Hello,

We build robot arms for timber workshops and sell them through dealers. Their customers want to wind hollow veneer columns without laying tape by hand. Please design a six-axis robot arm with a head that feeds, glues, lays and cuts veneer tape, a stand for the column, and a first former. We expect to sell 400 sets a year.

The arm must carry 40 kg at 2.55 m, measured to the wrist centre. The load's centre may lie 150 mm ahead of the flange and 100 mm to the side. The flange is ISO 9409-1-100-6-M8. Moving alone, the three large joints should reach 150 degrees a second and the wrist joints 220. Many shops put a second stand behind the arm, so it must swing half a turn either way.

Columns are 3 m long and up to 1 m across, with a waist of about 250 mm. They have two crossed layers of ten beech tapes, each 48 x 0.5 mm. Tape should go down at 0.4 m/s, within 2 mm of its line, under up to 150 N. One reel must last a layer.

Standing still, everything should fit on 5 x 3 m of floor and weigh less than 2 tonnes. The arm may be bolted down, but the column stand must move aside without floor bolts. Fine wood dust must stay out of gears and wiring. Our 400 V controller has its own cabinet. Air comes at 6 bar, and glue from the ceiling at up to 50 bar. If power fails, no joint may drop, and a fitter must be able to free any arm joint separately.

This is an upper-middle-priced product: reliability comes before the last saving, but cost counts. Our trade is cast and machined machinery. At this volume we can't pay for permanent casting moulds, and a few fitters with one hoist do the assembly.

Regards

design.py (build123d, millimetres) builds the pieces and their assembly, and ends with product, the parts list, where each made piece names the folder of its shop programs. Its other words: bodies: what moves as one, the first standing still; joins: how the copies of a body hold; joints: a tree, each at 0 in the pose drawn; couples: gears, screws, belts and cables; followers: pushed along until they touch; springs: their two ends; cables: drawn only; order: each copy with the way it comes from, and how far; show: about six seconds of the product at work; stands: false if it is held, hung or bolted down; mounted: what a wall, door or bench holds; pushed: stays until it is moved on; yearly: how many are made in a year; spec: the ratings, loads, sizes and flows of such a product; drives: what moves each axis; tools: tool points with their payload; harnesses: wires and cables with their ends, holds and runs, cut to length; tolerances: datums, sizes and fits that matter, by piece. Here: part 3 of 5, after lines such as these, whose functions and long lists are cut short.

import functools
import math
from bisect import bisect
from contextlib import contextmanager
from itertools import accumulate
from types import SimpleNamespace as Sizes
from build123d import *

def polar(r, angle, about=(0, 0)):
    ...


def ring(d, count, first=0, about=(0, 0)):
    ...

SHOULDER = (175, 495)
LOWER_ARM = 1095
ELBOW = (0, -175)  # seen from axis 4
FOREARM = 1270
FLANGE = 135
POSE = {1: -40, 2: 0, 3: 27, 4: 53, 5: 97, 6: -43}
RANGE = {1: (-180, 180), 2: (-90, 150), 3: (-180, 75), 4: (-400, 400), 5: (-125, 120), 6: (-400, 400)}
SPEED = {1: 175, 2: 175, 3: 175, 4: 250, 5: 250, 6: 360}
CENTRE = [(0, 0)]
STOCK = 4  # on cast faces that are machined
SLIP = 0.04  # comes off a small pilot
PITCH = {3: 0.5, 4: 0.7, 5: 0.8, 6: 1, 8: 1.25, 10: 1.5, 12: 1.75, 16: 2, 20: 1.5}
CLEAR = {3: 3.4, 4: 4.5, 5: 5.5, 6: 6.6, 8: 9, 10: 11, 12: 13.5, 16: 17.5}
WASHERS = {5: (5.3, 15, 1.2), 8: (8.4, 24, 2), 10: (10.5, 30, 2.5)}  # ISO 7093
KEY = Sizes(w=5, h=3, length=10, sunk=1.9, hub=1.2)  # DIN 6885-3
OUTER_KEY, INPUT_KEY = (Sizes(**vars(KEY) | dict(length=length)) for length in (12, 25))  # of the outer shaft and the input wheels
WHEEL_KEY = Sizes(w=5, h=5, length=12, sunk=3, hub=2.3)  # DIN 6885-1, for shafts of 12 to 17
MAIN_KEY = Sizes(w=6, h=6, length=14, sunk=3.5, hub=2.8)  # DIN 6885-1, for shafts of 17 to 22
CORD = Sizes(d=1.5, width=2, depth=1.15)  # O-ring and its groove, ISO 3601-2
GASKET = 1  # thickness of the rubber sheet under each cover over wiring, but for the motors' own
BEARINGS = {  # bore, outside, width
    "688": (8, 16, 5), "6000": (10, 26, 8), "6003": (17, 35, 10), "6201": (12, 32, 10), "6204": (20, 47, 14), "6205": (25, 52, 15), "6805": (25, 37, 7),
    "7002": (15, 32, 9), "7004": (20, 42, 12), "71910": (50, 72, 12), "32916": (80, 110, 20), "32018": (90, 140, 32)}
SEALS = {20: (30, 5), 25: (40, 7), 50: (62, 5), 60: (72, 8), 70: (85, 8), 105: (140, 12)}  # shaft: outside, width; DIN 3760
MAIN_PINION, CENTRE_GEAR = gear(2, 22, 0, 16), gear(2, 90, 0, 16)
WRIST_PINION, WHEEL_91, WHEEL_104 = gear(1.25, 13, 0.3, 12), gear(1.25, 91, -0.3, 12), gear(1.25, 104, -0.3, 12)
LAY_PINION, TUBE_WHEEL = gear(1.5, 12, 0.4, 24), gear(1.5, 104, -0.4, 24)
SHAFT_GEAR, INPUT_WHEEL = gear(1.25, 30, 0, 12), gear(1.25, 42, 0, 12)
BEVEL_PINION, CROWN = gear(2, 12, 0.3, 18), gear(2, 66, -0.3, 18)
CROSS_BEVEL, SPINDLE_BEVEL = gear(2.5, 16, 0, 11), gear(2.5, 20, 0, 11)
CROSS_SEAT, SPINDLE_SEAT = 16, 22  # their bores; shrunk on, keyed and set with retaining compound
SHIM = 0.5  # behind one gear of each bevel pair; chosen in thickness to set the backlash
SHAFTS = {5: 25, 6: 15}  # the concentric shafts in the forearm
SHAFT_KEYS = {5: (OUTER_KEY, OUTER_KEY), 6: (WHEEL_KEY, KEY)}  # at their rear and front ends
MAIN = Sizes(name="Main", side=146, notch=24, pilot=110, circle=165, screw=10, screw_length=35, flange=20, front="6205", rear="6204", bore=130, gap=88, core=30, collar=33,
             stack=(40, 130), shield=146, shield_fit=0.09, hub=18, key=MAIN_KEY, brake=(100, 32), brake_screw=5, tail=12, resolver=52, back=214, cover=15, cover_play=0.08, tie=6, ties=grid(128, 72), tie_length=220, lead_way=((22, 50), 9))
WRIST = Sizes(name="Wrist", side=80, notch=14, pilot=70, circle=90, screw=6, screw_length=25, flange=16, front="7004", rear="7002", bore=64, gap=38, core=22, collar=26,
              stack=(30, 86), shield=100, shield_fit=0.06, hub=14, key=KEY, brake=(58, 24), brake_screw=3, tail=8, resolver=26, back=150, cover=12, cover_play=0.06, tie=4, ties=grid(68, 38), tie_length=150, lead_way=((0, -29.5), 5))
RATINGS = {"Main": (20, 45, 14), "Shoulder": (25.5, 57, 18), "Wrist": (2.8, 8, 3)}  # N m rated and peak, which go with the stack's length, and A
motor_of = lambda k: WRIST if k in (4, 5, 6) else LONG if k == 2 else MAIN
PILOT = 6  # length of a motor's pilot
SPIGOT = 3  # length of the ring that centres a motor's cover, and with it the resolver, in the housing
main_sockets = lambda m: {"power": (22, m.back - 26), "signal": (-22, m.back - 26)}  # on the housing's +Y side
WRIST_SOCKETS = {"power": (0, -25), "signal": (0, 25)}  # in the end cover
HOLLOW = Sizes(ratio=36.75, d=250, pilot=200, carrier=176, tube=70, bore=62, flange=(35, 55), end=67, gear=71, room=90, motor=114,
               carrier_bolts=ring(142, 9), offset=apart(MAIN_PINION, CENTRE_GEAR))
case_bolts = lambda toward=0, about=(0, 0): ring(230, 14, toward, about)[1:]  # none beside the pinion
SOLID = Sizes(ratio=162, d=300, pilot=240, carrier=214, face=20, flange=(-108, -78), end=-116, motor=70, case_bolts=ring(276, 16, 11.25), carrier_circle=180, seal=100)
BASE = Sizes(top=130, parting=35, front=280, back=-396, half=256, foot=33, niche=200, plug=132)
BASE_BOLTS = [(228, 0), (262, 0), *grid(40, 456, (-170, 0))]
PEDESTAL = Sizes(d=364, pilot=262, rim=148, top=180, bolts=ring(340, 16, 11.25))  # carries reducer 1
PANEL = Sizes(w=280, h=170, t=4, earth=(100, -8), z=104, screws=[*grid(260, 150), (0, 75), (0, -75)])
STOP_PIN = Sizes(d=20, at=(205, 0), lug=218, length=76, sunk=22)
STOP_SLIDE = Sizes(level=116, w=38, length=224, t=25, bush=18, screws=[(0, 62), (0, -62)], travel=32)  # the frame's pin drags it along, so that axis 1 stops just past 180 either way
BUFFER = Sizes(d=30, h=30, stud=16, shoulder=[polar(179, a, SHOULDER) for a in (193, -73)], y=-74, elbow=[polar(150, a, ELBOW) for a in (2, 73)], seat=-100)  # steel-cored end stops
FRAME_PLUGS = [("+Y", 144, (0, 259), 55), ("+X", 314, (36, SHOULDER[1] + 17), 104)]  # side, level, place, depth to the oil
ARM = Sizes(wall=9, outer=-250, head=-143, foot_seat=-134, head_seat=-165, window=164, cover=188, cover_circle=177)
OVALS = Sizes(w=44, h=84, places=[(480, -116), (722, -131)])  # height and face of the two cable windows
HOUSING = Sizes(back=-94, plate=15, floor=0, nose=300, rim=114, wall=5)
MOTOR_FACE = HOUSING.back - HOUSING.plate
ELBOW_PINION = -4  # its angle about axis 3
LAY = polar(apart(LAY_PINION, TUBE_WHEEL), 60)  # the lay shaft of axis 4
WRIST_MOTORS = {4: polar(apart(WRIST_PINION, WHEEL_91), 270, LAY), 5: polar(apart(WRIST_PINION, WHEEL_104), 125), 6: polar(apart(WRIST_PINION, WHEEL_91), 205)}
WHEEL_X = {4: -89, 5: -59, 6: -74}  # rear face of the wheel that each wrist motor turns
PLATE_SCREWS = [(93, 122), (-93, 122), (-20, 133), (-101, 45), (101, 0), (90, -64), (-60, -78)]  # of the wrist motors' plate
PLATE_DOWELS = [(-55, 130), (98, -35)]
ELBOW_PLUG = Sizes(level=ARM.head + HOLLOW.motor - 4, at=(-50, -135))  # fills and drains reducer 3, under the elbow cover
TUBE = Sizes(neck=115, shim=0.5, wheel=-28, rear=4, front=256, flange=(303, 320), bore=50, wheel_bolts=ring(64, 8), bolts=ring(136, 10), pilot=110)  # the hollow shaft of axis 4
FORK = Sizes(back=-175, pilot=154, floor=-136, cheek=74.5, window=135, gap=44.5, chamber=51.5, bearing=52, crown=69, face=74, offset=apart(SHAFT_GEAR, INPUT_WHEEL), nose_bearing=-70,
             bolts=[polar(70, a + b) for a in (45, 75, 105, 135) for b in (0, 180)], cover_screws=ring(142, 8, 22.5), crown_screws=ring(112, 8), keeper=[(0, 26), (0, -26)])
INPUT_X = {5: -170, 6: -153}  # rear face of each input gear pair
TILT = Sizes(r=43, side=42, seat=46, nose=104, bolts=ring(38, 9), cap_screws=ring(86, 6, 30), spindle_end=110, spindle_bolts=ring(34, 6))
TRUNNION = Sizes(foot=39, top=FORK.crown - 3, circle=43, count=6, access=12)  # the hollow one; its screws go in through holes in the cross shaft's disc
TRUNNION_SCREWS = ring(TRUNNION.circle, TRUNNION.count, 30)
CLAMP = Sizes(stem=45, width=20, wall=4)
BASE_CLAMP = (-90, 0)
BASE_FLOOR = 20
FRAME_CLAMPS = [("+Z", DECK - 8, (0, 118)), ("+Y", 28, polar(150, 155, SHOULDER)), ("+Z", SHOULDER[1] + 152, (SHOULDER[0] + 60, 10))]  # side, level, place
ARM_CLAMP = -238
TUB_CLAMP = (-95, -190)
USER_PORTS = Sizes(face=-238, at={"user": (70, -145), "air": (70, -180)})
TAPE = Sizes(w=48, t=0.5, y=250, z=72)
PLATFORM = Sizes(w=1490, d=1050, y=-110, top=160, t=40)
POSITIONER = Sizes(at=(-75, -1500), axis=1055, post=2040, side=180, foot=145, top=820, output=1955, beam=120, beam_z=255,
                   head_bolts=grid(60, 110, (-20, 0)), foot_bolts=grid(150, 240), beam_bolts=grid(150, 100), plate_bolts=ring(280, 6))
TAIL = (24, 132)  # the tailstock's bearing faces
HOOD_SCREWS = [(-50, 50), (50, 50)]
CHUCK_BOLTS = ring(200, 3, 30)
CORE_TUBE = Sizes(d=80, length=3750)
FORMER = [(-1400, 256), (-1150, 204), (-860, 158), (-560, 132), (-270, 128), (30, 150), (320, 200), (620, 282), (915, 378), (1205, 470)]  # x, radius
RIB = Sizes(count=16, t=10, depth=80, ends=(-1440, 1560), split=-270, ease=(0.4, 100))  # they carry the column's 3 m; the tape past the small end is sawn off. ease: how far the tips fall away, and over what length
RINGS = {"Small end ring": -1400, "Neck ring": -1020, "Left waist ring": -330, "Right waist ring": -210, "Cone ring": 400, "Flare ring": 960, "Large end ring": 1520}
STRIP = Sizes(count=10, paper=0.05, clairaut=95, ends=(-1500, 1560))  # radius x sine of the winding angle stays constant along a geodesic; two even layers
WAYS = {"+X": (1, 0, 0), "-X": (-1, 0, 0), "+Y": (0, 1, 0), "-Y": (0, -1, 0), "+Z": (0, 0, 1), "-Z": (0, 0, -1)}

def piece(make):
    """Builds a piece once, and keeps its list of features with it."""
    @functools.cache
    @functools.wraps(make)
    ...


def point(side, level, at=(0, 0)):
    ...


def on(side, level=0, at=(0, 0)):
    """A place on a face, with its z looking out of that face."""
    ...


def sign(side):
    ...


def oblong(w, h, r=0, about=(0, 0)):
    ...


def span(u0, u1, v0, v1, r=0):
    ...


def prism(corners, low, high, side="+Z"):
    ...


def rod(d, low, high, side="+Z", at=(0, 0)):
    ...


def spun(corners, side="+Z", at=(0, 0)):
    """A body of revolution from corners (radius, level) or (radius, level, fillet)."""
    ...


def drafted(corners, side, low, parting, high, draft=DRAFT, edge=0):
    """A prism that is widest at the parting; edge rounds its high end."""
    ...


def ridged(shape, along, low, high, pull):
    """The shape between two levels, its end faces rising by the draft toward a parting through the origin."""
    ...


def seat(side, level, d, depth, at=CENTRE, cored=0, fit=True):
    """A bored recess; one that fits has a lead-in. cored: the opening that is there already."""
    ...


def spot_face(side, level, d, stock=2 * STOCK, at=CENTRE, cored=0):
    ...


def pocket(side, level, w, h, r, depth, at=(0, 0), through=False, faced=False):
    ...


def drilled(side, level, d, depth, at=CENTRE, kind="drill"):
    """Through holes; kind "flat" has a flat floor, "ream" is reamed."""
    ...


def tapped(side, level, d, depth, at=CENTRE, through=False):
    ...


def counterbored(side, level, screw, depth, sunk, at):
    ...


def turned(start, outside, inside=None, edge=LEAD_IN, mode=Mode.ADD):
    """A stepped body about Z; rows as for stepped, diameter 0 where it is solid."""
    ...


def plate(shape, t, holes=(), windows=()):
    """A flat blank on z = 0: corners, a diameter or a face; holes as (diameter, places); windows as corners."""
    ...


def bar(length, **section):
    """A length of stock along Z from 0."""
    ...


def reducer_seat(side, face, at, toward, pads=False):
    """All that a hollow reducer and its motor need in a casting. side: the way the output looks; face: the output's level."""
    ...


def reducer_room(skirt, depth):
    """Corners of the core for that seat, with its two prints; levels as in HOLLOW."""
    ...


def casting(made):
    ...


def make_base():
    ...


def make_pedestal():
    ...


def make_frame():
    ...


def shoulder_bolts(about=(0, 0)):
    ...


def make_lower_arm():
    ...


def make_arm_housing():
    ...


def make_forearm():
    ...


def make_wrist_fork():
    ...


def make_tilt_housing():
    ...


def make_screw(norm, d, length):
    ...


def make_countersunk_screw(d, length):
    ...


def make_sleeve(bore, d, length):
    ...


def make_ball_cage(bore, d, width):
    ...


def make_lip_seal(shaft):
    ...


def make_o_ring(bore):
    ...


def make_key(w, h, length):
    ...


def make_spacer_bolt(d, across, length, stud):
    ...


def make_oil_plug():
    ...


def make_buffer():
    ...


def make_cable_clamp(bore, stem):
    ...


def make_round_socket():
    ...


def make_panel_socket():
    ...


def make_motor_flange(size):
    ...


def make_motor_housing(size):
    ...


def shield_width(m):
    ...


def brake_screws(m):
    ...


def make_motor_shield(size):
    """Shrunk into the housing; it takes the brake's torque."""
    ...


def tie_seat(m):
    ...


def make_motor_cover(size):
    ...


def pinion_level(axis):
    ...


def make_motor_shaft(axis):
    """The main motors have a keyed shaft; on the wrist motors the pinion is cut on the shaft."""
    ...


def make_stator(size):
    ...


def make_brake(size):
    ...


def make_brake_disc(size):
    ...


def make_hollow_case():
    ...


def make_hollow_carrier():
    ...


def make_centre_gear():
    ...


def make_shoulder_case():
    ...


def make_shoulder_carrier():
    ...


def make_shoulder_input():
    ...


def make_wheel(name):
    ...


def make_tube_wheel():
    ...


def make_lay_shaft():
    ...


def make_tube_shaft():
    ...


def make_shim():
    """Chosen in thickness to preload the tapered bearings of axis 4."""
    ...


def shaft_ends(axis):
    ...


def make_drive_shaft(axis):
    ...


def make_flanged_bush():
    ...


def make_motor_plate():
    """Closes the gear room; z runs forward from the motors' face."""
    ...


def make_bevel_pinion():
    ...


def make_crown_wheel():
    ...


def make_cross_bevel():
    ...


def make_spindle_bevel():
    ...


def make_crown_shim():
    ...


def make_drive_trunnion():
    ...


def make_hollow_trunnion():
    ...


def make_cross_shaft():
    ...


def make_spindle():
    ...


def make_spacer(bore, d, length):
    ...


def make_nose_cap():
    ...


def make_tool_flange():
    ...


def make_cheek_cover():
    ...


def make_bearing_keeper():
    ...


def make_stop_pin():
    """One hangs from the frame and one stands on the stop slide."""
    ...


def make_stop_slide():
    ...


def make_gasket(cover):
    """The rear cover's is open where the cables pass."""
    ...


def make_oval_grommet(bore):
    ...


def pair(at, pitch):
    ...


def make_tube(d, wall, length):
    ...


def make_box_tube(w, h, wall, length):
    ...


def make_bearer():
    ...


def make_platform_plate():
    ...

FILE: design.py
@functools.cache
def headstock_casting():
    """x from the reducer's output face, z from its axis."""
    back, low = -HOLLOW.motor - 6, POSITIONER.top - POSITIONER.axis - 6
    block = drafted([(92, low), (92, -150, 30), (140, -95, 30), (140, 140, 70), (-140, 140, 70), (-140, -95, 30), (-92, -150, 30), (-92, low)], "+X", back, back + 12, -6, draft=1, edge=5)
    dimples = [spun([(0, -92), (11, -92, 6), (14, 0), (0, 0)], "+X", polar(140, a)) for a in (45, 135, 215, 325)]
    cores = [spun([(0, back - 30), (29, back - 30), (30, back + 12), (29, -60), (0, -60)], "+X"), drafted(span(-37, 37, low - 70, -146, 10), "+X", -92, -91, -70, draft=1).fuse(
        drafted(span(-38, 38, low - 71, -176, 10), "+X", back + 11, back + 12, -24, draft=1))]
    return block.cut(spun(reducer_room(129, 46)[:5] + [(0, HOLLOW.room - STOCK)], "-X"), *dimples), cores


@piece
def make_headstock():
    low = POSITIONER.top - POSITIONER.axis
    with BuildPart() as headstock:
        casting(headstock_casting())
        spot_face("+X", -HOLLOW.flange[1], HOLLOW.d + 4, 6, cored=176)
        reducer_seat("+X", 0, (0, 0), 270)
        tapped("-X", -HOLLOW.motor - 6, 6, 12, HOOD_SCREWS)
        pocket("-Z", low - 7, 140, 210, 11, 7, (-62, 0))
        tapped("-Z", low, 16, 24, [(POSITIONER.output - POSITIONER.post - x, y) for x, y in POSITIONER.head_bolts])
    return headstock.part


@functools.cache
def tailstock_casting():
    """x from the spindle's face, z from its axis."""
    low = POSITIONER.top - POSITIONER.axis - 6
    block = drafted([(165, low), (165, low + 30, 6), (140, low + 55, 20), (136, 70, 12), (20, 70, 12), (20, low + 55, 20), (2, low + 30, 6), (2, low)], "+Y", -74, 0, 74, draft=1)
    room = drafted(span(40, 116, low - 50, 45, 10), "+Y", -38, 0, 38).fuse(drafted(span(39, 117, low + 50, 54, 10), "+Y", -58, 0, 58), ridged(rod(62, -50, 200, "+X"), "+X", -30, 185, "+Y"))
    return block, [room]


@piece
def make_tailstock():
    low = POSITIONER.top - POSITIONER.axis
    with BuildPart() as tailstock:
        casting(tailstock_casting())
        pocket("-Z", low - 7, 190, 190, 11, 7, (84, 0))
        tapped("-Z", low, 16, 24, [(POSITIONER.post - POSITIONER.output + x, y) for x, y in POSITIONER.head_bolts])
        for side, level in zip(("-X", "+X"), TAIL):
            spot_face(side, level, 100, 8, cored=56)
            seat(side, level, *BEARINGS["71910"][1:], cored=56)
        seat("-Y", -74, 50, 18, [(78, 0)], fit=False)
    return tailstock.part


@piece
def make_tail_spindle():
    with BuildPart() as spindle:
        turned(-6, [(HOLLOW.tube - SLIP, 0), (166, 18), (56, TAIL[0]), (50, TAIL[1])])
        tapped("-Z", 0, 12, 18, HOLLOW.carrier_bolts, through=True)
        tapped("+Z", TAIL[1], 10, 18, ring(28, 3))
    return spindle.part


@piece
def make_tail_cap():
    with BuildPart() as cap:
        turned(0, [(56, 2), (90, 15)])
        drilled("+Z", 15, CLEAR[10], 15, ring(28, 3))
    return cap.part


@piece
def make_blanking_plug():
    with BuildPart() as plug:
        turned(-10, [(50, 0), (60, 4)], [(45, 0), (0, 4)], edge=1)
    return plug.part


@piece
def make_faceplate():
    with BuildPart() as faceplate:
        plate(304, 20, [(66, CENTRE)])
        seat("+Z", 20, HOLLOW.tube, 20.5, cored=64)
        counterbored("+Z", 20, 12, 20, 12, HOLLOW.carrier_bolts)
        tapped("+Z", 20, 10, 20, POSITIONER.plate_bolts, through=True)
    return faceplate.part


@piece
def make_chuck_disc(t):
    """The plywood packing, 25 thick, or the steel plate that the chuck is bolted to."""
    with BuildPart() as disc:
        plate(325, t)
        drilled("+Z", t, CLEAR[10], t, POSITIONER.plate_bolts)
        drilled("+Z", t, 22 if t == 25 else CLEAR[12], t, CHUCK_BOLTS)
    return disc.part


@piece
def make_chuck():
    r = CORE_TUBE.d / 2
    with BuildPart() as chuck:
        turned(0, [(240, 90)], [(90, 90)], edge=3)
        for a in (0, 120, 240):
            add(prism([(r, 90), (125, 90), (125, 104), (100, 104), (100, 119), (72, 119), (72, 134), (r, 134)], -16, 16, "+Y").moved(Rot(0, 0, a)))
            add(rod(24, 108, 121, "+X", (0, 42)).moved(Rot(0, 0, a + 60)), mode=Mode.SUBTRACT)
        drilled("-Z", 0, 12, 24, CHUCK_BOLTS)
    return chuck.part


@piece
def make_enclosure(w, h, depth):
    with BuildPart() as box:
        add([prism(oblong(w, h, 8), 0, depth - 22), prism(oblong(w - 3, h - 3, 7), depth - 22, depth - 20)])
        pocket("+Z", depth - 20, w - 6, h - 6, 6, depth - 22)
        drilled("+Z", 2, CLEAR[6], 2, pair((0, 0), 100))
    return box.part


@piece
def make_enclosure_lid(w, h, depth):
    with BuildPart() as box:
        add(prism(oblong(w, h, 8), depth - 20, depth))
        chamfer(box.edges().group_by(Axis.Z)[-1], 4)
        pocket("-Z", depth - 20, w - 6, h - 6, 6, 17)
    return box.part


@piece
def make_post(left):
    with BuildPart() as post:
        bar(POSITIONER.top - POSITIONER.foot - 35, type="box", w=POSITIONER.side, h=POSITIONER.side, wall=8, r=12)
        if left:
            tapped("+X", POSITIONER.side / 2, 6, 8, pair((0, 440), 100), through=True)
    return post.part


# ---- Former and veneer
@functools.cache
def former_curve():
    curve = Edge.make_spline([Vector(p) for p in FORMER])
    return [(p.X, p.Y) for p in curve.positions([k / 400 for k in range(401)])]


def former_radius(x):
    """Past the last of its points, at either end, the column levels out."""
    line = former_curve()
    k = min(max(bisect(line, (x, 0)), 1), len(line) - 1)
    (x0, r0), (x1, r1) = line[k - 1], line[k]
    over = max(x - line[-1][0], line[0][0] - x, 0)
    return r0 + (r1 - r0) * (x - x0) / (x1 - x0) - over ** 2 / 1400


def lap_radius(x):
    return round(former_radius(x)) - RIB.depth / 2 - 10


@piece
def make_rib(end):
    xs = [RIB.split + (RIB.ends[end] - RIB.split) * k / 60 for k in range(61)]
    fall = lambda x: RIB.ease[0] * max(0, 1 - abs(x - RIB.ends[end]) / RIB.ease[1]) ** 2
    outer, inner = ([Vector(x, former_radius(x) - fall(x) - d) for x in xs] for d in (0, RIB.depth))
    face = Face(Wire([Edge.make_spline(outer), Edge.make_spline(inner), Edge.make_line(outer[0], inner[0]), Edge.make_line(outer[-1], inner[-1])]))
    with BuildPart() as rib:
        plate(face, RIB.t, windows=[span(x - 5.1, x + 5.1, 0, lap_radius(x)) for x in RINGS.values() if (x > RIB.split) == end])
    return rib.part


@piece
def make_former_ring(x):
    r = round(former_radius(x)) - 8
    slots = [[polar(math.hypot(u, v), 360 * k / RIB.count + math.degrees(math.atan2(v, u))) for u, v, _ in span(lap_radius(x), r + 5, -5.1, 5.1)] for k in range(RIB.count)]
    with BuildPart() as disc:
        plate(2 * r, RIB.t, [(CORE_TUBE.d + 0.2, CENTRE)] + [(CLEAR[8], ring(120, 3))] * (x in (min(RINGS.values()), max(RINGS.values()))), slots)
    return disc.part


@piece
def make_clamp_ring():
    with BuildPart() as collar:
        turned(0, [(140, 22)], [(CORE_TUBE.d, 22)])
        add(prism(span(-71, 0, -1, 1), 0, 22), mode=Mode.SUBTRACT)
        drilled("+Z", 22, 8, 22, ring(120, 3))
    return collar.part


@piece
def make_strip(layer):
    """One tape along a geodesic; the second layer winds the other way, on top of the first."""
    hand, turn, rails = 1 - 2 * layer, 0, []
    for x in range(STRIP.ends[0], STRIP.ends[1] + 1, 5):
        r, slope = former_radius(x), (former_radius(x + 5) - former_radius(x - 5)) / 10
        angle = math.asin(STRIP.clairaut / r)
        half = math.degrees(TAPE.w / 2 / math.cos(angle) / r)
        if (x - STRIP.ends[0]) % 30 == 0:
            rails.append([[Vector(x, *polar(r + STRIP.paper + (layer + k) * TAPE.t, hand * turn + s * half)) for s in (-1, 0, 1)] for k in (0, 1)])
        turn += math.degrees(5 * math.hypot(1, slope) * math.tan(angle) / r)
    with BuildPart() as strip:
        add(Solid.make_loft([Wire([Edge.make_three_point_arc(*a), Edge.make_line(a[2], b[2]), Edge.make_three_point_arc(*b[::-1]), Edge.make_line(b[0], a[0])]) for a, b in rails]))
    return strip.part


# ---- Parts list and assembly: put() enters a copy with its body, its place and the way it comes in
PIECES, MAKERS, PLACES, BODIES = {}, {}, {}, {"floor": []}
JOINS, JOINTS, COUPLES, DRIVES, SPRINGS, ORDER, BENCH = [], [], [], [], [], [], [[]]
WHITE, GREY, DARK = "#eceeee paint", "#c9cbce paint", "#434853 paint"
IRON, ALLOY, ALU, STEEL, GEAR_STEEL, TOUGH = "ductile iron", "aluminium A356", "aluminium 6061-T6", "mild steel S235", "case-hardening steel 16MnCr5", "alloy steel 42CrMo4"
FLIP, UP, DOWN = Rot(180, 0, 0), (0, 0, 1), (0, 0, -1)


def made(name, material, finish, make, *sizes, **more):
    PIECES[name], MAKERS[name] = {"folder": name.lower().replace(" ", "_"), "material": material, "finish": finish, **more}, functools.partial(make, *sizes)
    return name


def bought(name, sold_as, make, *sizes, **more):
    PIECES[name], MAKERS[name] = {"bought": sold_as, **more}, functools.partial(make, *sizes)
    return name


def thread(d, side, level, depth, at=CENTRE, male=False):
    return [{"male": male, "d": d, "pitch": PITCH[d], "from": tuple(point(side, level, p)), "to": tuple(point(side, level - sign(side) * depth, p))} for p in at]


def spot(place, *at):
    return [round(v, 4) for v in (place * Pos(*at or (0, 0, 0))).position]


def way(place, toward=UP):
    return [round(v, 7) for v in (place * Pos(*toward)).position - place.position]


def lift(z, at=(0, 0)):
    return Pos(*at, z)


def copy_of(name, place, body):
    PLACES.setdefault(name, []).append(place)
    BODIES.setdefault(body, []).append(f"{name}-{len(PLACES[name])}")
    return BODIES[body][-1]


def step(names, place, come=UP, travel=80):
    BENCH[-1].append({"put": names, "from": way(place, come), "travel": travel})
    return names


def put(name, place, body, come=UP, travel=80, **joined):
    """joined: the kind of join, and the copy or copies that it is joined to."""
    copy = step([copy_of(name, place, body)], place, come, travel)[0]
    JOINS.extend([copy, other, kind] for kind, others in joined.items() for other in ([others] if isinstance(others, str) else others))
    return copy


@contextmanager
def group(name):
    """A sub-assembly that is built on the bench and waits for its step."""
    BENCH.append([])
    yield
    ORDER.append({"group": name, "steps": BENCH.pop()})


@contextmanager
def aside(name, place, come=UP, travel=300):
    """A sub-assembly that is built on the bench and fitted as one."""
    with group(name):
        yield
    step(["@" + name], place, come, travel)


def screws(d, length, frame, side, level, at, body, norm="ISO4762", singly=False):
    """Class 12.9 in the arm's joints, 8.8 elsewhere; all are set with threadlocker."""
    if singly:
        return [screws(d, length, frame, side, level, [p], body, norm) for p in at]
    name = bought(f"{'Screw' if norm == 'ISO4762' else 'Button screw'} M{d}x{length}", f"{norm} M{d}x{length}", make_screw, norm, d, length)
    return step([copy_of(name, frame * on(side, level, p), body) for p in at], frame, WAYS[side], length + 20)


def washered(d, length, frame, side, level, at, body, singly=False):
    """Screws on large washers."""
    bore, across, t = WASHERS[d]
    name = bought(f"Large washer M{d}", f"washer ISO 7093 M{d}", make_sleeve, bore, across, t, material=STEEL, finish="zinc steel")
    step([copy_of(name, frame * on(side, level, p), body) for p in at], frame, WAYS[side], 10)
    screws(d, length, frame, side, level + sign(side) * t, at, body, singly=singly)


def key(d, place, body, end=1, size=KEY):
    """It is led in along the shaft from that end, and pressed into its seat."""
    sizes = f"{size.w}x{size.h}x{size.length}"
    name = bought("Key" if size is KEY else f"Key {sizes}", f"parallel key DIN 6885 {sizes}", make_key, size.w, size.h, size.length, material="steel C45")
    copy = copy_of(name, place * Pos(d / 2 - size.sunk, 0, 0), body)
    BENCH[-1].append({"put": [copy], "path": [way(place, (6, 0, 0)), way(place, (0, 0, 260 * end))]})


def dowel(d, length, place, body, into):
    return put(bought(f"Dowel {d}x{length}", f"ISO2338 {d}x{length}", make_sleeve, 0, d, length), place, body, press=into)


def o_ring(d, place, body):
    bore = round(d - 2 * CORD.depth, 1)
    BENCH[-1].append({"put": [copy_of(bought(f"O-ring {d}", f"ORING {bore}x{CORD.d}", make_o_ring, bore, material="rubber NBR"), place, body)], "from": way(place, DOWN), "travel": 10})


def lip_seal(shaft, place, body, into, come=UP):
    return put(bought(f"Lip seal {shaft}", "shaft seal DIN 3760 NBR {}x{}x{}".format(shaft, *SEALS[shaft]), make_lip_seal, shaft, material="rubber NBR", finish="black rubber"), place, body, come, press=into)


def bearing(size, place, outer, inner, come=UP, cage=None, travel=80):
    """outer, inner: the body of each ring. Gives the two rings."""
    bore, d, width = BEARINGS[size]
    sold = {"6": "BEARING", "7": "angular contact ball bearing", "3": "tapered roller bearing"}[size[0]] + " " + size
    race, caged, steel = bore + 0.318 * (d - bore), size in ("7002", "7004"), dict(material="bearing steel 100Cr6", finish="steel")
    track = d - 0.25 * (d - bore) if caged else race
    parts = [copy_of(bought(f"Bearing {size} outer", sold, make_sleeve, track + 0.06, d, width, **steel), place, outer), copy_of(bought(f"Bearing {size} inner", sold, make_sleeve, bore, race, width, **steel), place, inner)]
    parts += [copy_of(bought(f"Bearing {size} balls", sold, make_ball_cage, race + 0.03, track + 0.03, width, **steel), place, cage or outer)] if caged else []
    return step(parts, place, come, travel)[:2]


def seated(rings, housing, shaft):
    JOINS.extend([a, b, "press"] for a, b in zip(rings, (housing, shaft)) if b)


def hinge(name, on_body, moves, place, **more):
    JOINTS.append({"name": name, "type": "hinge", "on": on_body, "moves": moves, "at": spot(place), "axis": way(place), **more})


def axis(k, on_body, moves, place, **more):
    """The range is the bare arm's; the controller keeps the head clear of forearm, guide rod and work."""
    hinge(f"axis {k}", on_body, moves, place, range=[end - POSE[k] for end in RANGE[k]], **more)


def couple(follows, drive, ratio, *between, **more):
    COUPLES.append({"follows": follows, "drive": drive, "ratio": ratio, "between": list(between), **more})


def in_mesh(place, g, mate_place, mate):
    """Turns a gear's place until its teeth enter its mate's. Gives that place, and its turns for one of the mate's."""
    a, b = Vector(way(mate_place)), Vector(way(place))
    toward = place.position - mate_place.position
    lines = (b, a) if abs(a.dot(b)) < 0.5 else (toward, -toward)
    sense = math.copysign(1, a.cross(lines[0]).dot(b.cross(lines[1])))
    first, second = (math.degrees(math.atan2(line.dot(Vector(way(p, (0, 1, 0)))), line.dot(Vector(way(p, (1, 0, 0)))))) for line, p in zip(lines, (mate_place, place)))
    return place * Rot(0, 0, second - sense * (first * mate.z - 180) / g.z), sense * mate.z / g.z


def spin_of(place, about):
    """The turn of a place about the z of another."""
    x = Vector(way(about.inverse() * place, (1, 0, 0)))
    return Rot(0, 0, math.degrees(math.atan2(x.Y, x.X)))


def round_socket(kind):
    return bought(f"{kind.capitalize()} socket", ("bulkhead push-in air fitting 8 mm" if kind == "air" else f"M23 {kind} receptacle") + ", M20x1.5 thread", make_round_socket, finish="nickel", grams=45, threads=thread(20, "+Z", 0, 14, male=True))


def motor(k, place, rotor_place, body, cages=(None, None), input_gear=None):
    """Builds one servo motor and bolts it on. input_gear: a reducer's own, which goes on the shaft in place of a pinion."""
    m, turning, kind = motor_of(k), f"rotor {k}", 1 if motor_of(k) is MAIN else k
    n, big, shield, (_, _, width) = "Wrist" if m is WRIST else "Main", m is not WRIST, m.shield + shield_width(m), BEARINGS[m.front]
    kit = "frameless AC servo motor 400 V, {} N m, {} N m peak, {} A, 5000 rpm".format(*RATINGS[m.name])
    brake, resolver = f"spring-applied brake 24 V {'32 N m 22 W' if big else '4 N m 11 W'}", f"frameless resolver size {21 if big else 10}, 7 V"
    with aside(f"motor {k}", place, travel=200 if input_gear else 70):
        flange = put(made(f"{n} motor flange", ALU, WHITE, make_motor_flange, n), place, body)
        front = bearing(m.front, place * lift(m.flange - width), body, turning, cage=cages[0])
        shaft = put(made(f"{m.name} motor shaft" if big else f"Pinion shaft {k}", TOUGH if big else GEAR_STEEL, "steel", make_motor_shaft, kind), rotor_place, turning, travel=100)
        lip_seal(BEARINGS[m.front][0], place * lift(-PILOT), body, flange, DOWN)
        rotor = copy_of(bought(f"{m.name} rotor", kit, make_sleeve, m.core, m.gap - 1.2, m.stack[1] - m.stack[0], finish="steel", grams=39 * (m.stack[1] - m.stack[0]) if big else 290), rotor_place * lift(m.stack[0]), turning)
        housing = put(made(f"{m.name} motor housing", "aluminium 6063-T6", WHITE if big else "black paint", make_motor_housing, m.name), place * lift(m.flange), body, travel=240)  # set on flange sealant at both ends, which is not drawn
        stator = copy_of(bought(f"{m.name} stator", kit, make_stator, m.name, finish="copper", grams=60 * (m.stack[1] - m.stack[0]) if big else 950), place, body)
        step([stator, rotor], place, UP, 240)
        holder = copy_of(made(f"{n} motor shield", ALU, "aluminium", make_motor_shield, n), place * lift(m.shield), body)
        seated(bearing(m.rear, place * lift(m.shield), body, turning, cage=cages[1]), holder, shaft)
        step([holder], place)
        key(m.hub, rotor_place * lift(shield + 10), turning, size=m.key)
        step([copy_of(bought(f"{n} brake", brake, make_brake, n, finish="blackened steel", grams=1500 if big else 350), place * lift(shield), body),
              disc := copy_of(bought(f"{n} brake disc", brake, make_brake_disc, n, finish="steel", grams=160 if big else 60), rotor_place * lift(shield), turning)], place)
        screws(m.brake_screw, 45 if big else 30, place, "+Z", shield + m.brake[1], brake_screws(m), body)
        if big:  # its gear is pressed on while the shaft's tail is open to the anvil
            key(20, rotor_place * lift(pinion_level(1) + MAIN_PINION.width / 2), turning, -1, MAIN_KEY)
        pinion = wheel("Main pinion", rotor_place * lift(pinion_level(1)), turning, shaft, DOWN) if big and not input_gear else shaft
        if input_gear:
            JOINS.append([*step([input_gear], place, DOWN), shaft, "press"])
        sensor = step([copy_of(bought(f"{n} resolver stator", resolver, make_sleeve, 0.6 * m.resolver + 0.6, m.resolver - SLIP, 16, finish="copper", grams=140 if big else 35), place * lift(m.back - 8), body),
                       copy_of(bought(f"{n} resolver rotor", resolver, make_sleeve, m.tail, 0.6 * m.resolver, 14, finish="steel", grams=60 if big else 14), rotor_place * lift(m.back - 8), turning)], place)
        mouths = {use: place * (on("+Y", m.side / 2, at) if big else lift(m.back + m.cover, at)) for use, at in (main_sockets(m) if big else WRIST_SOCKETS).items()}
        cover = made(f"{n} motor cover", ALU, WHITE if big else "black paint", make_motor_cover, n)
        if big:
            sockets = {use: put(round_socket(use), at, body, travel=20) for use, at in mouths.items()}
            put(cover, place * lift(m.back - SPIGOT), body, glue=sensor[0])
        else:
            with aside(f"motor cover {k}", place, travel=60):
                cover = put(cover, place * lift(m.back - SPIGOT), body, glue=sensor[0])
                sockets = {use: put(bought("Motor socket", "panel receptacle, 6-way, keyed", make_panel_socket, material="PA6", finish="white plastic"), at, body, press=cover) for use, at in mouths.items()}  # it snaps in
        tie = bought(f"{m.name} tie bolt", f"motor tie bolt M{m.tie} x {m.tie_length}, socket head", make_screw, "ISO4762", m.tie, m.tie_length, material="bolt steel 23MnB4", finish="zinc steel",
                     threads=thread(m.tie, "+Z", 20 - m.tie_length, 20, male=True))
        step([copy_of(tie, place * lift(tie_seat(m), at), body) for at in m.ties], place, UP, m.tie_length + 10)
        o_ring(m.pilot, place * lift(-PILOT / 2), body)
    seated(front, flange, shaft)
    JOINS.append([stator, housing, "glue"])  # a press fit would let go as the aluminium warms
    JOINS.extend([a, b, "press"] for a, b in ((rotor, shaft), (holder, housing), (sensor[1], shaft), (disc, shaft)))
    screws(m.screw, m.screw_length, place, "+Z", m.flange, ring(m.circle, 4, 45), body)
    BUILT[k] = Sizes(place=place, brake=f"{n} brake-{len(PLACES[n + ' brake'])}", resolver=sensor[0], by=[stator, rotor], pinion=pinion, sockets=sockets, mouths=mouths)
    return BUILT[k]


def wheel(name, place, body, shaft, come=UP):
    return put(made(name, GEAR_STEEL, "steel", make_wheel, name), place, body, come, press=shaft)


def drive(joint, k, ratio, speed, **more):
    rated, peak, amps = RATINGS[motor_of(k).name]
    limit = {2: (3700, 9000), 4: (250, 400), 5: (150, 220), 6: (68, 110)}.get(k, (1200, 2900))  # what the gearing bears
    DRIVES.append({"joint": joint, "by": BUILT[k].by, "rated": min(round(0.85 * rated * abs(ratio)), limit[0]), "peak": min(round(0.85 * peak * abs(ratio)), limit[1]), "speed": speed, "brake": True, **more})


def hollow_drive(k, joint, place, body, output, turn, sense, speed, twist=0):
    """Fits a hollow reducer and its motor. place: on the output face, z toward the motor, x toward the pinion; turn: the carrier's angle."""
    h, sold = HOLLOW, "hollow cycloidal reducer 36.75:1, 1200 N m, with main bearings, seal and centre gear"
    case = copy_of(bought("Hollow reducer case", sold, make_hollow_case, finish="blackened steel", grams=8500), place, body)
    carrier = copy_of(bought("Hollow reducer carrier", sold, make_hollow_carrier, finish="steel", grams=11800, threads=thread(12, "-Z", 0, 21, h.carrier_bolts)), place * Rot(0, 0, turn), output)
    centre = copy_of(bought("Hollow reducer centre gear", sold, make_centre_gear, finish="steel", grams=2700), place, f"centre gear {k}")
    lip_seal(h.tube, place * lift(h.room), body, BODIES[body][0] if k != 7 else "Headstock-1", DOWN)
    with aside(f"reducer {k}", place, DOWN, 130):
        step([case, carrier, centre], place)
        o_ring(h.pilot, place * lift(h.end - 5) * FLIP, body)
    screws(10, 35, place, "-Z", h.flange[0], case_bolts(), body)
    seat_place = place * Pos(h.offset, 0, h.motor) * Rot(0, 0, twist)
    rotor_place, ratio = in_mesh(seat_place, MAIN_PINION, place, CENTRE_GEAR)
    built = motor(k, seat_place, rotor_place, body)
    hinge(f"centre gear {k}", body, f"centre gear {k}", place * lift(h.gear))
    hinge(f"motor {k}", body, f"rotor {k}", seat_place)
    couple(f"centre gear {k}", joint, sense * h.ratio, centre, carrier, unit=True)
    couple(f"motor {k}", f"centre gear {k}", ratio, built.pinion, centre)
    drive(joint, k, ratio * h.ratio, speed)


def oil_plug(place, body):
    put(bought("Oil plug", "screw plug M12 with bonded seal", make_oil_plug, material=STEEL, finish="blackened steel", threads=thread(12, "+Z", 0, 10, male=True)), place, body, travel=40)


def buffer(place, body):
    put(bought("Damper", "polyurethane damper 30x30 on a 22 mm steel core with M16 stud", make_buffer, finish="black rubber", grams=125, threads=thread(BUFFER.stud, "+Z", 0, BUFFER.stud, male=True)), place, body, travel=18)


def cable_clamp(bore, place, body, stem=CLAMP.stem):
    name = bought(f"Cable clamp {bore}x{stem}", f"rubber-lined cable clamp {bore} mm on a {stem} mm M8 stem", make_cable_clamp, bore, stem, finish="black plastic", grams=60, threads=thread(8, "+Z", 0, 8, male=True))
    return {"by": put(name, place, body, travel=12), "at": spot(place, 0, 0, stem), "along": way(place, (1, 0, 0))}


def spacer_bolts(d, across, length, stud, frame, side, level, at, body):
    name = bought(f"Spacer bolt M{d}x{length}", f"hexagon spacer bolt M{d} x {length}, male-female", make_spacer_bolt, d, across, length, stud, material="free-cutting steel 11SMnPb30", finish="zinc steel",
                  threads=thread(d, "+Z", 0, stud, male=True) + thread(d, "+Z", length, 2 * d + 1))
    step([copy_of(name, frame * on(side, level, p), body) for p in at], frame, WAYS[side], 20)


BUILT, HOLDS, PORTS = {}, {}, {}
ON_BASE = lift(PLATFORM.top) * Rot(0, 0, -90)
ON_FRAME = ON_BASE * Rot(0, 0, POSE[1])
ON_ARM = ON_FRAME * Pos(SHOULDER[0], 0, SHOULDER[1]) * Rot(0, POSE[2], 0)
ON_HOUSING = ON_ARM * lift(LOWER_ARM) * Rot(0, POSE[3], 0) * lift(-ELBOW[1])
ON_FOREARM = ON_HOUSING * Rot(POSE[4], 0, 0)
ON_FORK = ON_FOREARM * Pos(FOREARM, 0, 0)
ON_TILT = ON_FORK * Rot(0, POSE[5], 0)
ON_SPINDLE = ON_TILT * Rot(POSE[6], 0, 0) * on("+X")
ON_TOOL = ON_SPINDLE * lift(FLANGE)
ON_PANEL = ON_BASE * on("-X", BASE.back - GASKET, (0, PANEL.z)) * Rot(0, 0, 180)
ON_POSITIONER = Pos(*POSITIONER.at, 0)
ON_FORMER = ON_POSITIONER * lift(POSITIONER.axis)

def fit_base():
    p, height = PLATFORM, PLATFORM.top - PLATFORM.t
    with aside("platform", Pos()):
        deck = put(made("Platform plate", STEEL, "#b4b5ba paint", make_platform_plate), lift(height), "floor")
        for s in (1, -1):
            put(made("Platform beam", STEEL, GREY, make_box_tube, 80, height, 5, p.w - 240), on("+X", 120 - p.w / 2, (p.y + s * 400, height / 2)), "floor", (0, -1, 0), weld=deck)
        for x in (-1, 1):
            put(made("Platform bearer", STEEL, GREY, make_bearer), on("+Y", p.y - p.d / 2 + 10, (x * (p.w / 2 - 55), height / 2)), "floor", (0, 1, 0), weld=deck)
    put(made("Base", IRON, WHITE, make_base), ON_BASE, "floor")
    step([copy_of(bought("Washer M16", "ISO7089 M16", make_sleeve, 17, 30, 3), ON_BASE * lift(BASE.foot, at), "floor") for at in BASE_BOLTS], ON_BASE)
    screws(16, 60, ON_BASE, "+Z", BASE.foot + 3, BASE_BOLTS, "floor")
    oil_plug(ON_BASE * on("+X", BASE.niche - 4, (0, BASE.plug)), "floor")  # the drain has no channel behind it: reducer 1 is sucked empty through the frame's plug
    s, track = STOP_SLIDE, ON_BASE * Pos(-STOP_PIN.at[0], 0, STOP_SLIDE.level)
    with aside("stop slide", track):
        slide = put(made("Stop slide", STEEL, "zinc steel", make_stop_slide), track, "stop slide")
        put(made("Stop pin", TOUGH, "zinc steel", make_stop_pin), track * lift(s.t), "stop slide", press=slide)
    step([copy_of(made("Stop bush", "stainless steel 304", "steel", make_tube, s.bush, 3.5, s.t + 0.6), track * lift(0, at), "floor") for at in s.screws], track)
    washered(10, 40, track, "+Z", s.t + 0.6, s.screws, "floor")
    JOINTS.append({"name": "stop slide", "type": "slide", "on": "floor", "moves": "stop slide", "at": spot(track), "axis": way(track, (0, 1, 0)), "range": [-s.travel, s.travel]})
    HOLDS["base"] = cable_clamp(33, ON_BASE * lift(BASE_FLOOR - 1, BASE_CLAMP), "floor")


def fit_frame():
    shoulder, sold = ON_FRAME * on("+Y", 0, SHOULDER), "cycloidal reducer 162:1, 3700 N m, with main bearings, seal and input gear"
    axis(1, "floor", "frame", ON_BASE * lift(PEDESTAL.top))
    with aside("frame", ON_BASE):
        frame = put(made("Frame", IRON, WHITE, make_frame), ON_FRAME, "frame")
        for at in BUFFER.shoulder:
            buffer(ON_FRAME * on("-Y", BUFFER.y, at), "frame")
        hollow_drive(1, "axis 1", ON_FRAME * lift(PEDESTAL.top) * Rot(0, 0, 180), "frame", "floor", 180 - POSE[1], -1, SPEED[1], 180)
        put(made("Pedestal", IRON, WHITE, make_pedestal), ON_BASE, "floor", DOWN)
        screws(12, 40, ON_BASE, "-Z", 158, HOLLOW.carrier_bolts, "floor")
        put(made("Stop pin", TOUGH, "zinc steel", make_stop_pin), ON_FRAME * on("-Z", STOP_PIN.lug, STOP_PIN.at), "frame", press=frame)
    screws(10, 35, ON_BASE, "+Z", PEDESTAL.rim, PEDESTAL.bolts, "floor", singly=True)
    axis(2, "frame", "lower arm", shoulder)
    unit = [copy_of(bought("Shoulder reducer input", sold, make_shoulder_input, finish="steel", grams=1500), shoulder, "rotor 2"),
            copy_of(bought("Shoulder reducer case", sold, make_shoulder_case, finish=WHITE, grams=18000, threads=thread(12, "-Z", SOLID.flange[0], 30, SOLID.case_bolts)), ON_ARM * on("+Y"), "lower arm"),
            copy_of(bought("Shoulder reducer carrier", sold, make_shoulder_carrier, finish="steel", grams=28000, threads=thread(16, "+Z", SOLID.face, 28, shoulder_bolts())), shoulder, "frame")]
    put(bought("Face ring", f"ORING {SOLID.seal - 2 * CORD.d:g}x{CORD.d}", make_o_ring, SOLID.seal - 2 * CORD.d, material="rubber NBR"), shoulder * lift(SOLID.face + CORD.depth / 2), "frame", DOWN, 120)
    step(unit[1:], shoulder, DOWN, 150)
    screws(16, 55, shoulder, "+Z", SOLID.motor - 18, shoulder_bolts(), "frame")
    motor(2, shoulder * lift(SOLID.motor) * Rot(0, 0, 90), shoulder * lift(SOLID.motor), "frame", input_gear=unit[0])
    hinge("motor 2", "frame", "rotor 2", shoulder * lift(SOLID.motor))
    couple("motor 2", "axis 2", -SOLID.ratio, *unit[:2], unit=True)
    drive("axis 2", 2, SOLID.ratio, SPEED[2])
    for side, level, at, depth in FRAME_PLUGS:
        oil_plug(ON_FRAME * on(side, level, at), "frame")
    HOLDS["deck"] = cable_clamp(23, ON_FRAME * on(*FRAME_CLAMPS[0]) * Rot(0, 0, 115), "frame", 90)
    HOLDS["neck"] = cable_clamp(27, ON_FRAME * on(*FRAME_CLAMPS[1]) * Rot(0, 0, -70), "frame")
    HOLDS["barrel"] = cable_clamp(27, ON_FRAME * on(*FRAME_CLAMPS[2]) * Rot(0, 0, 35), "frame")


def fit_lower_arm():
    arm = put(made("Lower arm", IRON, WHITE, make_lower_arm), ON_ARM, "lower arm", (0, -1, 0))
    screws(12, 50, ON_ARM, "-Y", ARM.foot_seat, SOLID.case_bolts, "lower arm")
    HOLDS["arm"] = cable_clamp(27, ON_ARM * on("+Y", ARM_CLAMP, (0, OVALS.places[1][0])) * Rot(0, 0, -90), "lower arm", 25)
    for (z, y), name, bore in zip(OVALS.places, ("Cable grommet", "Blind grommet"), (27, 0)):
        put(bought(name, f"oval {name.lower()} 44x84", make_oval_grommet, bore, material="rubber NBR", finish="black rubber"), ON_ARM * on("+Y", y, (0, z)) * Rot(0, 0, 180), "lower arm", press=arm)
    HOLDS["grommet"] = {"by": "Cable grommet-1", "at": spot(PLACES["Cable grommet"][0], 0, -20, -2.5), "along": way(ON_ARM, (0, -1, 0))}


def fit_wrist():
    """Gives each concentric shaft's place, and its turns for one turn of its axis."""
    sides, crown_places = {5: "-Y", 6: "+Y"}, {5: ON_TILT * on("-Y")}
    crown_places[6], cross_ratio = in_mesh(ON_TILT * on("+Y"), CROSS_BEVEL, ON_SPINDLE, SPINDLE_BEVEL)
    lapped, nose, shafts, pinions, crowns = dict(material=GEAR_STEEL, finish="steel"), ON_TILT * on("+X"), {}, {}, {}
    fork = put(made("Wrist fork", IRON, WHITE, make_wrist_fork), ON_FORK, "forearm")
    with aside("tilt housing", ON_FORK, DOWN, 150):
        tilt = put(made("Tilt housing", IRON, WHITE, make_tilt_housing), ON_TILT, "tilt")
        seated(bearing("6000", ON_TILT * on("-Y", 12 - TILT.side), "tilt", "cross shaft"), tilt, "Cross shaft-1")
        cross = copy_of(bought("Cross bevel", "bevel gear m2.5 z16, hardened and lapped", make_cross_bevel, **lapped), crown_places[6], "cross shaft")
        BENCH[-1].append({"put": [cross], "path": [way(ON_TILT, (0, -22, 0)), way(ON_TILT, (140, 0, 0))]})
    for side in sides.values():
        lip_seal(50, ON_FORK * on(side, sign(side) * (FORK.bearing - 1)) * FLIP, "forearm", fork, DOWN)
    # Each trunnion takes its bearing on the bench, lying on the anvil; the outer ring then slides into its cheek
    cheek_bearing = lambda side, trunnion: seated(bearing("71910", ON_FORK * on(side, sign(side) * FORK.bearing), "forearm", "tilt", DOWN), fork, trunnion)
    for k, body, hub in ((5, "tilt", made("Drive trunnion", TOUGH, "steel", make_drive_trunnion)), (6, "cross shaft", made("Cross shaft", TOUGH, "steel", make_cross_shaft))):
        place = crown_places[k]
        with group(f"crown {k}"):
            carrier = put(hub, place, body)
            if k == 5:
                cheek_bearing(sides[k], carrier)
            put(made("Crown shim", "stainless steel 304", "steel", make_crown_shim), place * lift(FORK.crown), body, DOWN, 130)
            crowns[k] = put(bought("Crown wheel", "bevel ring gear m2 z66, hardened and lapped", make_crown_wheel, threads=thread(5, "+Z", FORK.crown - FORK.offset, 7.5, FORK.crown_screws), **lapped), place * lift(FORK.offset), body, DOWN, 130)
            screws(5, 10, place, "+Z", FORK.face, FORK.crown_screws, body, "ISO7380")
            if k == 6:
                with aside("hollow trunnion", place, DOWN, 130):
                    cheek_bearing(sides[k], put(made("Hollow trunnion", TOUGH, "steel", make_hollow_trunnion), ON_TILT * on("+Y"), "tilt"))
                seated(bearing("6003", place * lift(33), "tilt", body, DOWN, travel=100), tilt, "Cross shaft-1")
                key(CROSS_SEAT, place * lift(26), body, -1)
    step(["@crown 6"], crown_places[6], travel=130)  # first, while an anvil reaches the cross shaft's small bearing through the other cheek
    name = bought("Countersunk screw M4x35", "ISO10642 M4x35", make_countersunk_screw, 4, 35)
    step([copy_of(name, ON_TILT * on("+Y", TRUNNION.top, at), "tilt") for at in TRUNNION_SCREWS], ON_TILT, WAYS["+Y"], 55)
    step(["@crown 5"], crown_places[5], travel=130)
    screws(6, 35, crown_places[5], "+Z", FORK.face - 8, TILT.bolts, "tilt")
    with aside("spindle", nose, travel=120):
        spindle = put(made("Spindle", TOUGH, "steel", make_spindle), ON_SPINDLE, "flange")
        put(bought("Bevel shim", f"shim ring DIN 988 {SPINDLE_SEAT}x30x{SHIM}", make_sleeve, SPINDLE_SEAT + 0.15, 30, SHIM, material="spring steel", finish="steel"), ON_SPINDLE * lift(30), "flange", DOWN)
        key(SPINDLE_SEAT, ON_SPINDLE * lift(23), "flange", -1)
        output = put(bought("Spindle bevel", "bevel gear m2.5 z20, hardened and lapped", make_spindle_bevel, **lapped), ON_SPINDLE, "flange", DOWN, press=spindle)
        seated(bearing("71910", nose * lift(TILT.seat), "tilt", "flange"), tilt, spindle)
        put(made("Inner spacer", "steel C45", "steel", make_spacer, 50.1, 56, 32), ON_SPINDLE * lift(TILT.seat + 12), "flange")
        put(made("Outer spacer", "steel C45", "steel", make_spacer, 65, 71.9, 32), nose * lift(TILT.seat + 12), "tilt")
        seated(bearing("71910", nose * lift(TILT.nose - 14), "tilt", "flange"), tilt, spindle)
    lip_seal(60, nose * lift(TILT.nose + 2), "tilt", put(made("Nose cap", "steel C45", WHITE, make_nose_cap), nose * lift(TILT.nose), "tilt"))
    screws(5, 12, nose, "+Z", TILT.nose + 4.5, TILT.cap_screws, "tilt")
    put(made("Tool flange", TOUGH, "blackened steel", make_tool_flange), ON_SPINDLE, "flange")
    screws(6, 25, ON_SPINDLE, "+Z", FLANGE - 13, TILT.spindle_bolts, "flange")
    for k, side in sides.items():
        place, ratio = in_mesh(ON_FORK * on("-X", 0, (sign(side) * FORK.offset, 0)), BEVEL_PINION, crown_places[k], CROWN)
        with aside(f"bevel pinion {k}", place, travel=140):
            pinion = put(bought("Bevel pinion", "bevel pinion shaft m2 z12, hardened and lapped", make_bevel_pinion, **lapped), place, f"pinion {k}")
            seated(bearing("7002", place * lift(-FORK.nose_bearing), "forearm", f"pinion {k}", cage="pinion 6 share" if k == 6 else None, travel=110), fork, pinion)
            put(made("Pinion spacer", "steel C45", "steel", make_spacer, 28, 31.9, FORK.nose_bearing - FORK.floor - 18), place * lift(9 - FORK.nose_bearing), "forearm", travel=110)
            seated(bearing("7002", place * lift(-FORK.floor - 9), "forearm", f"pinion {k}"), fork, pinion)
            key(14, place * lift(-(INPUT_X[5] + INPUT_X[6] + INPUT_WHEEL.width) / 2), f"pinion {k}", size=INPUT_KEY)
        pinions[k], cover = (pinion, place, ratio), ON_FORK * on(side, sign(side) * FORK.face)
        with aside(f"cheek cover {k}", cover, travel=30):
            put(made("Cheek cover", ALU, WHITE, make_cheek_cover), cover, "forearm")
            o_ring(FORK.window, cover * lift(-2), "forearm")
        screws(3, 12, cover, "+Z", 7, FORK.cover_screws, "forearm", "ISO7380")
    put(made("Bearing keeper", STEEL, "blackened steel", make_bearing_keeper), ON_FORK * on("-X", FORK.floor), "forearm")
    screws(4, 8, ON_FORK, "-X", FORK.floor - 3, FORK.keeper, "forearm", "ISO7380")
    for k in (6, 5):
        pinion, place, ratio = pinions[k]
        driven = wheel("Input wheel", place * (lift(-INPUT_X[5]) * FLIP if k == 5 else lift(-INPUT_X[6] - INPUT_WHEEL.width)), f"pinion {k}", pinion, DOWN if k == 5 else UP)
        along, second = in_mesh(ON_FOREARM * on("+X"), SHAFT_GEAR, place, INPUT_WHEEL)
        (rear, front), body = shaft_ends(k), f"shaft {k}"
        with group(body) if k == 5 else aside(body, along, DOWN, 1250):  # the outer shaft goes into the forearm ahead of the wrist
            shaft = put(made("Outer shaft" if k == 5 else "Inner shaft", TOUGH, "steel", make_drive_shaft, k), along * lift(rear), body)
            if k == 5:
                seated(bearing("6205", along * lift(front - 29), "forearm", body), "Forearm-1", shaft)
                for end in (lift(front), lift(rear) * FLIP):
                    put(bought("Shaft bush", "floating flanged bush 15x17x12, bronze", make_flanged_bush, material="phosphor bronze"), along * end, "shaft 6 share")
            key(SHAFTS[k], along * lift(front - 7), body, size=SHAFT_KEYS[k][1])
            driver = wheel("Outer shaft gear" if k == 5 else "Inner shaft gear", along * lift(front) * FLIP, body, shaft, DOWN)
        shafts[k] = Sizes(copy=shaft, place=along, spur=second, ratio=ratio * second * (cross_ratio if k == 6 else 1), gears=(driver, driven))
    JOINS.append([cross, "Cross shaft-1", "press"])
    axis(5, "forearm", "tilt", ON_FORK * on("+Y"))
    axis(6, "tilt", "flange", nose * lift(TILT.nose), after={"axis 5": -POSE[5]})  # the head turns all round only with axis 5 within 40 degrees of straight
    hinge("cross shaft", "tilt", "cross shaft", crown_places[6])
    couple("cross shaft", "axis 6", cross_ratio, cross, output)
    # The wrist is a differential: each shaft of axis 6 also turns with axis 5, and both motors with axis 4. Each share of a turn is a hinge of its own, on the bearing between
    for k, share, parents, leader, sense in ((5, "", ("forearm", "forearm"), "axis 5", -1), (6, " share", ("forearm", "forearm"), "axis 5", 1), (6, "", ("pinion 6 share", "shaft 6 share"), "cross shaft", 1)):
        (pinion, place, ratio), first, second = pinions[k], f"pinion {k}{share}", f"shaft {k}{share}"
        hinge(first, parents[0], first, place * lift(-FORK.nose_bearing))
        couple(first, leader, sense * ratio, pinion, crowns[k])
        hinge(second, parents[1], second, shafts[k].place)
        couple(second, first, shafts[k].spur, *shafts[k].gears)
    return shafts


def fit_upper_arm():
    h, along, body = ON_HOUSING, ON_FOREARM * on("+X"), "arm housing"
    axis(3, "lower arm", body, h * on("+Y", ARM.head, ELBOW))
    axis(4, body, "forearm", h * on("+X", TUBE.front))
    with aside("upper arm", h, (0, 1, 0)):
        housing = put(made("Arm housing", ALLOY, WHITE, make_arm_housing), h, body)
        hollow_drive(3, "axis 3", h * on("+Y", ARM.head, ELBOW) * Rot(0, 0, -ELBOW_PINION), body, "lower arm", ELBOW_PINION - POSE[3], -1, SPEED[3], 90 + ELBOW_PINION)
        with aside("forearm", along, travel=320):
            tube = put(made("Tube shaft", TOUGH, WHITE, make_tube_shaft), along, "forearm", DOWN)
            o_ring(TUBE.pilot, along * lift(TUBE.flange[1] + 3) * FLIP, "forearm")
            put(made("Forearm", ALLOY, WHITE, make_forearm), ON_FOREARM, "forearm", (1, 0, 0))
            screws(8, 25, along, "-Z", TUBE.flange[0] + 8.5, TUBE.bolts, "forearm")
            lip_seal(105, h * on("+X", HOUSING.nose - 12), body, housing, DOWN)
            seated(bearing("32018", h * on("+X", TUBE.front), body, "forearm", DOWN, travel=300), housing, tube)
        seated(bearing("32916", h * on("+X", TUBE.rear), body, "forearm", DOWN, travel=130), housing, tube)
        lay_place, lay_ratio = in_mesh(h * on("+X", 0, LAY), LAY_PINION, along, TUBE_WHEEL)
        outer, inner = bearing("6201", lay_place * lift(HOUSING.floor), body, "lay shaft", DOWN, travel=120)
        JOINS.extend([[outer, housing, "press"], [inner, "Lay shaft-1", "glue"]])  # the seat is blind, so the journal slides in, set with oil-proof retaining compound
        put(made("Preload shim", "stainless steel 304", "steel", make_shim), along * lift(TUBE.rear), "forearm", DOWN, 130)
        tube_wheel = put(made("Tube wheel", GEAR_STEEL, "steel", make_tube_wheel), along * lift(TUBE.wheel), "forearm", DOWN, 120)
        screws(8, 45, along, "-Z", TUBE.wheel, TUBE.wheel_bolts, "forearm")
        with group("wrist"):
            shafts = fit_wrist()

        def rear_wheel(k, name):
            key(SHAFTS[k], shafts[k].place * lift(WHEEL_X[k] + 7), f"shaft {k}", -1, SHAFT_KEYS[k][0])
            return wheel(name, shafts[k].place * lift(WHEEL_X[k]), f"shaft {k}", shafts[k].copy, DOWN)

        step(["@shaft 5"], along, travel=1250)  # its front end lies on the anvil while its rear bearing and wheel are pressed on
        seated(bearing("6805", along * lift(TUBE.wheel), "forearm", "shaft 5", DOWN), tube_wheel, shafts[5].copy)
        wheels = {5: rear_wheel(5, "Wheel 104")}
        step(["@wrist"], along, travel=1250)
        for at in FORK.bolts:
            BENCH[-1][-1] = {"put": screws(8, 30, ON_FORK, "-X", FORK.back - 16, [at], "forearm"), "path": [way(ON_FORK, (-34, 0, 0)), way(ON_FORK, (0, *at))]}
        wheels[6] = rear_wheel(6, "Wheel 91")
        with aside("lay shaft", lay_place, DOWN, 120):
            lay = put(made("Lay shaft", GEAR_STEEL, "steel", make_lay_shaft), lay_place, "lay shaft")
            key(15, lay_place * lift(WHEEL_X[4] + 5), "lay shaft", -1, WHEEL_KEY)
            wheels[4] = wheel("Wheel 91", lay_place * lift(WHEEL_X[4] + WHEEL_91.width) * FLIP, "lay shaft", lay)
            seated(bearing("6201", lay_place * lift(HOUSING.back - 10), body, "lay shaft", DOWN), "Motor plate-1", lay)
        for at in PLATE_DOWELS:
            dowel(6, 20, h * on("-X", HOUSING.back + 10, at), body, housing)
        put(made("Motor plate", ALU, WHITE, make_motor_plate), h * on("+X", MOTOR_FACE), body, DOWN, 160)  # set on anaerobic flange sealant, which is not drawn
        screws(6, 20, h, "-X", MOTOR_FACE + 6.5, PLATE_SCREWS, body)
        hinge("lay shaft", body, "lay shaft", lay_place)
        couple("lay shaft", "axis 4", lay_ratio, lay, tube_wheel)
        for k, mate_place, mate, leaders in ((4, lay_place, WHEEL_91, ["lay shaft"]), (5, shafts[5].place, WHEEL_104, ["axis 4", "shaft 5"]), (6, shafts[6].place, WHEEL_91, ["axis 4", "shaft 6 share", "shaft 6"])):
            place = h * on("-X", MOTOR_FACE, WRIST_MOTORS[k])
            rotor_place, ratio = in_mesh(place, WRIST_PINION, mate_place, mate)
            chain = [body, *(f"motor {k} {end} balls" for end in ("front", "rear")[:k - 4]), f"rotor {k}"]
            built = motor(k, place, rotor_place, body, (chain[1:-1] + [None, None])[:2])
            for parent, child, leader in zip(chain, chain[1:], leaders):
                name = f"motor {k}" if child == chain[-1] else child
                hinge(name, parent, child, place)
                couple(name, leader, ratio, built.pinion, wheels[k])
            drive(f"axis {k}", k, ratio * (shafts[k].ratio if k > 4 else lay_ratio), SPEED[k], **{"with": f"axis {k - 1}"} if k > 4 else {})  # motor 6 turns with axis 4 as well
        for at in BUFFER.elbow:
            buffer(h * on("-Y", BUFFER.seat, at), body)
        oil_plug(h * on("+Z", 140, (-45, -35)), body)
        oil_plug(h * on("+Y", ELBOW_PLUG.level, ELBOW_PLUG.at), body)
        HOLDS["tub"] = cable_clamp(27, h * on("+Y", ARM.head + HOLLOW.motor, TUB_CLAMP) * Rot(0, 0, 185), body, 80)
        for use, at in USER_PORTS.at.items():
            PORTS["upper " + use] = put(round_socket(use), h * on("-X", USER_PORTS.face, at), body)
    screws(12, 40, ON_ARM * lift(LOWER_ARM), "-Y", ARM.head_seat, HOLLOW.carrier_bolts, "lower arm")


def gasket(cover):
    return bought(f"{cover} gasket", f"flat gasket NBR {GASKET} mm, self-adhesive, for the {cover.lower()} cover", make_gasket, cover, material="rubber NBR", finish="black rubber")
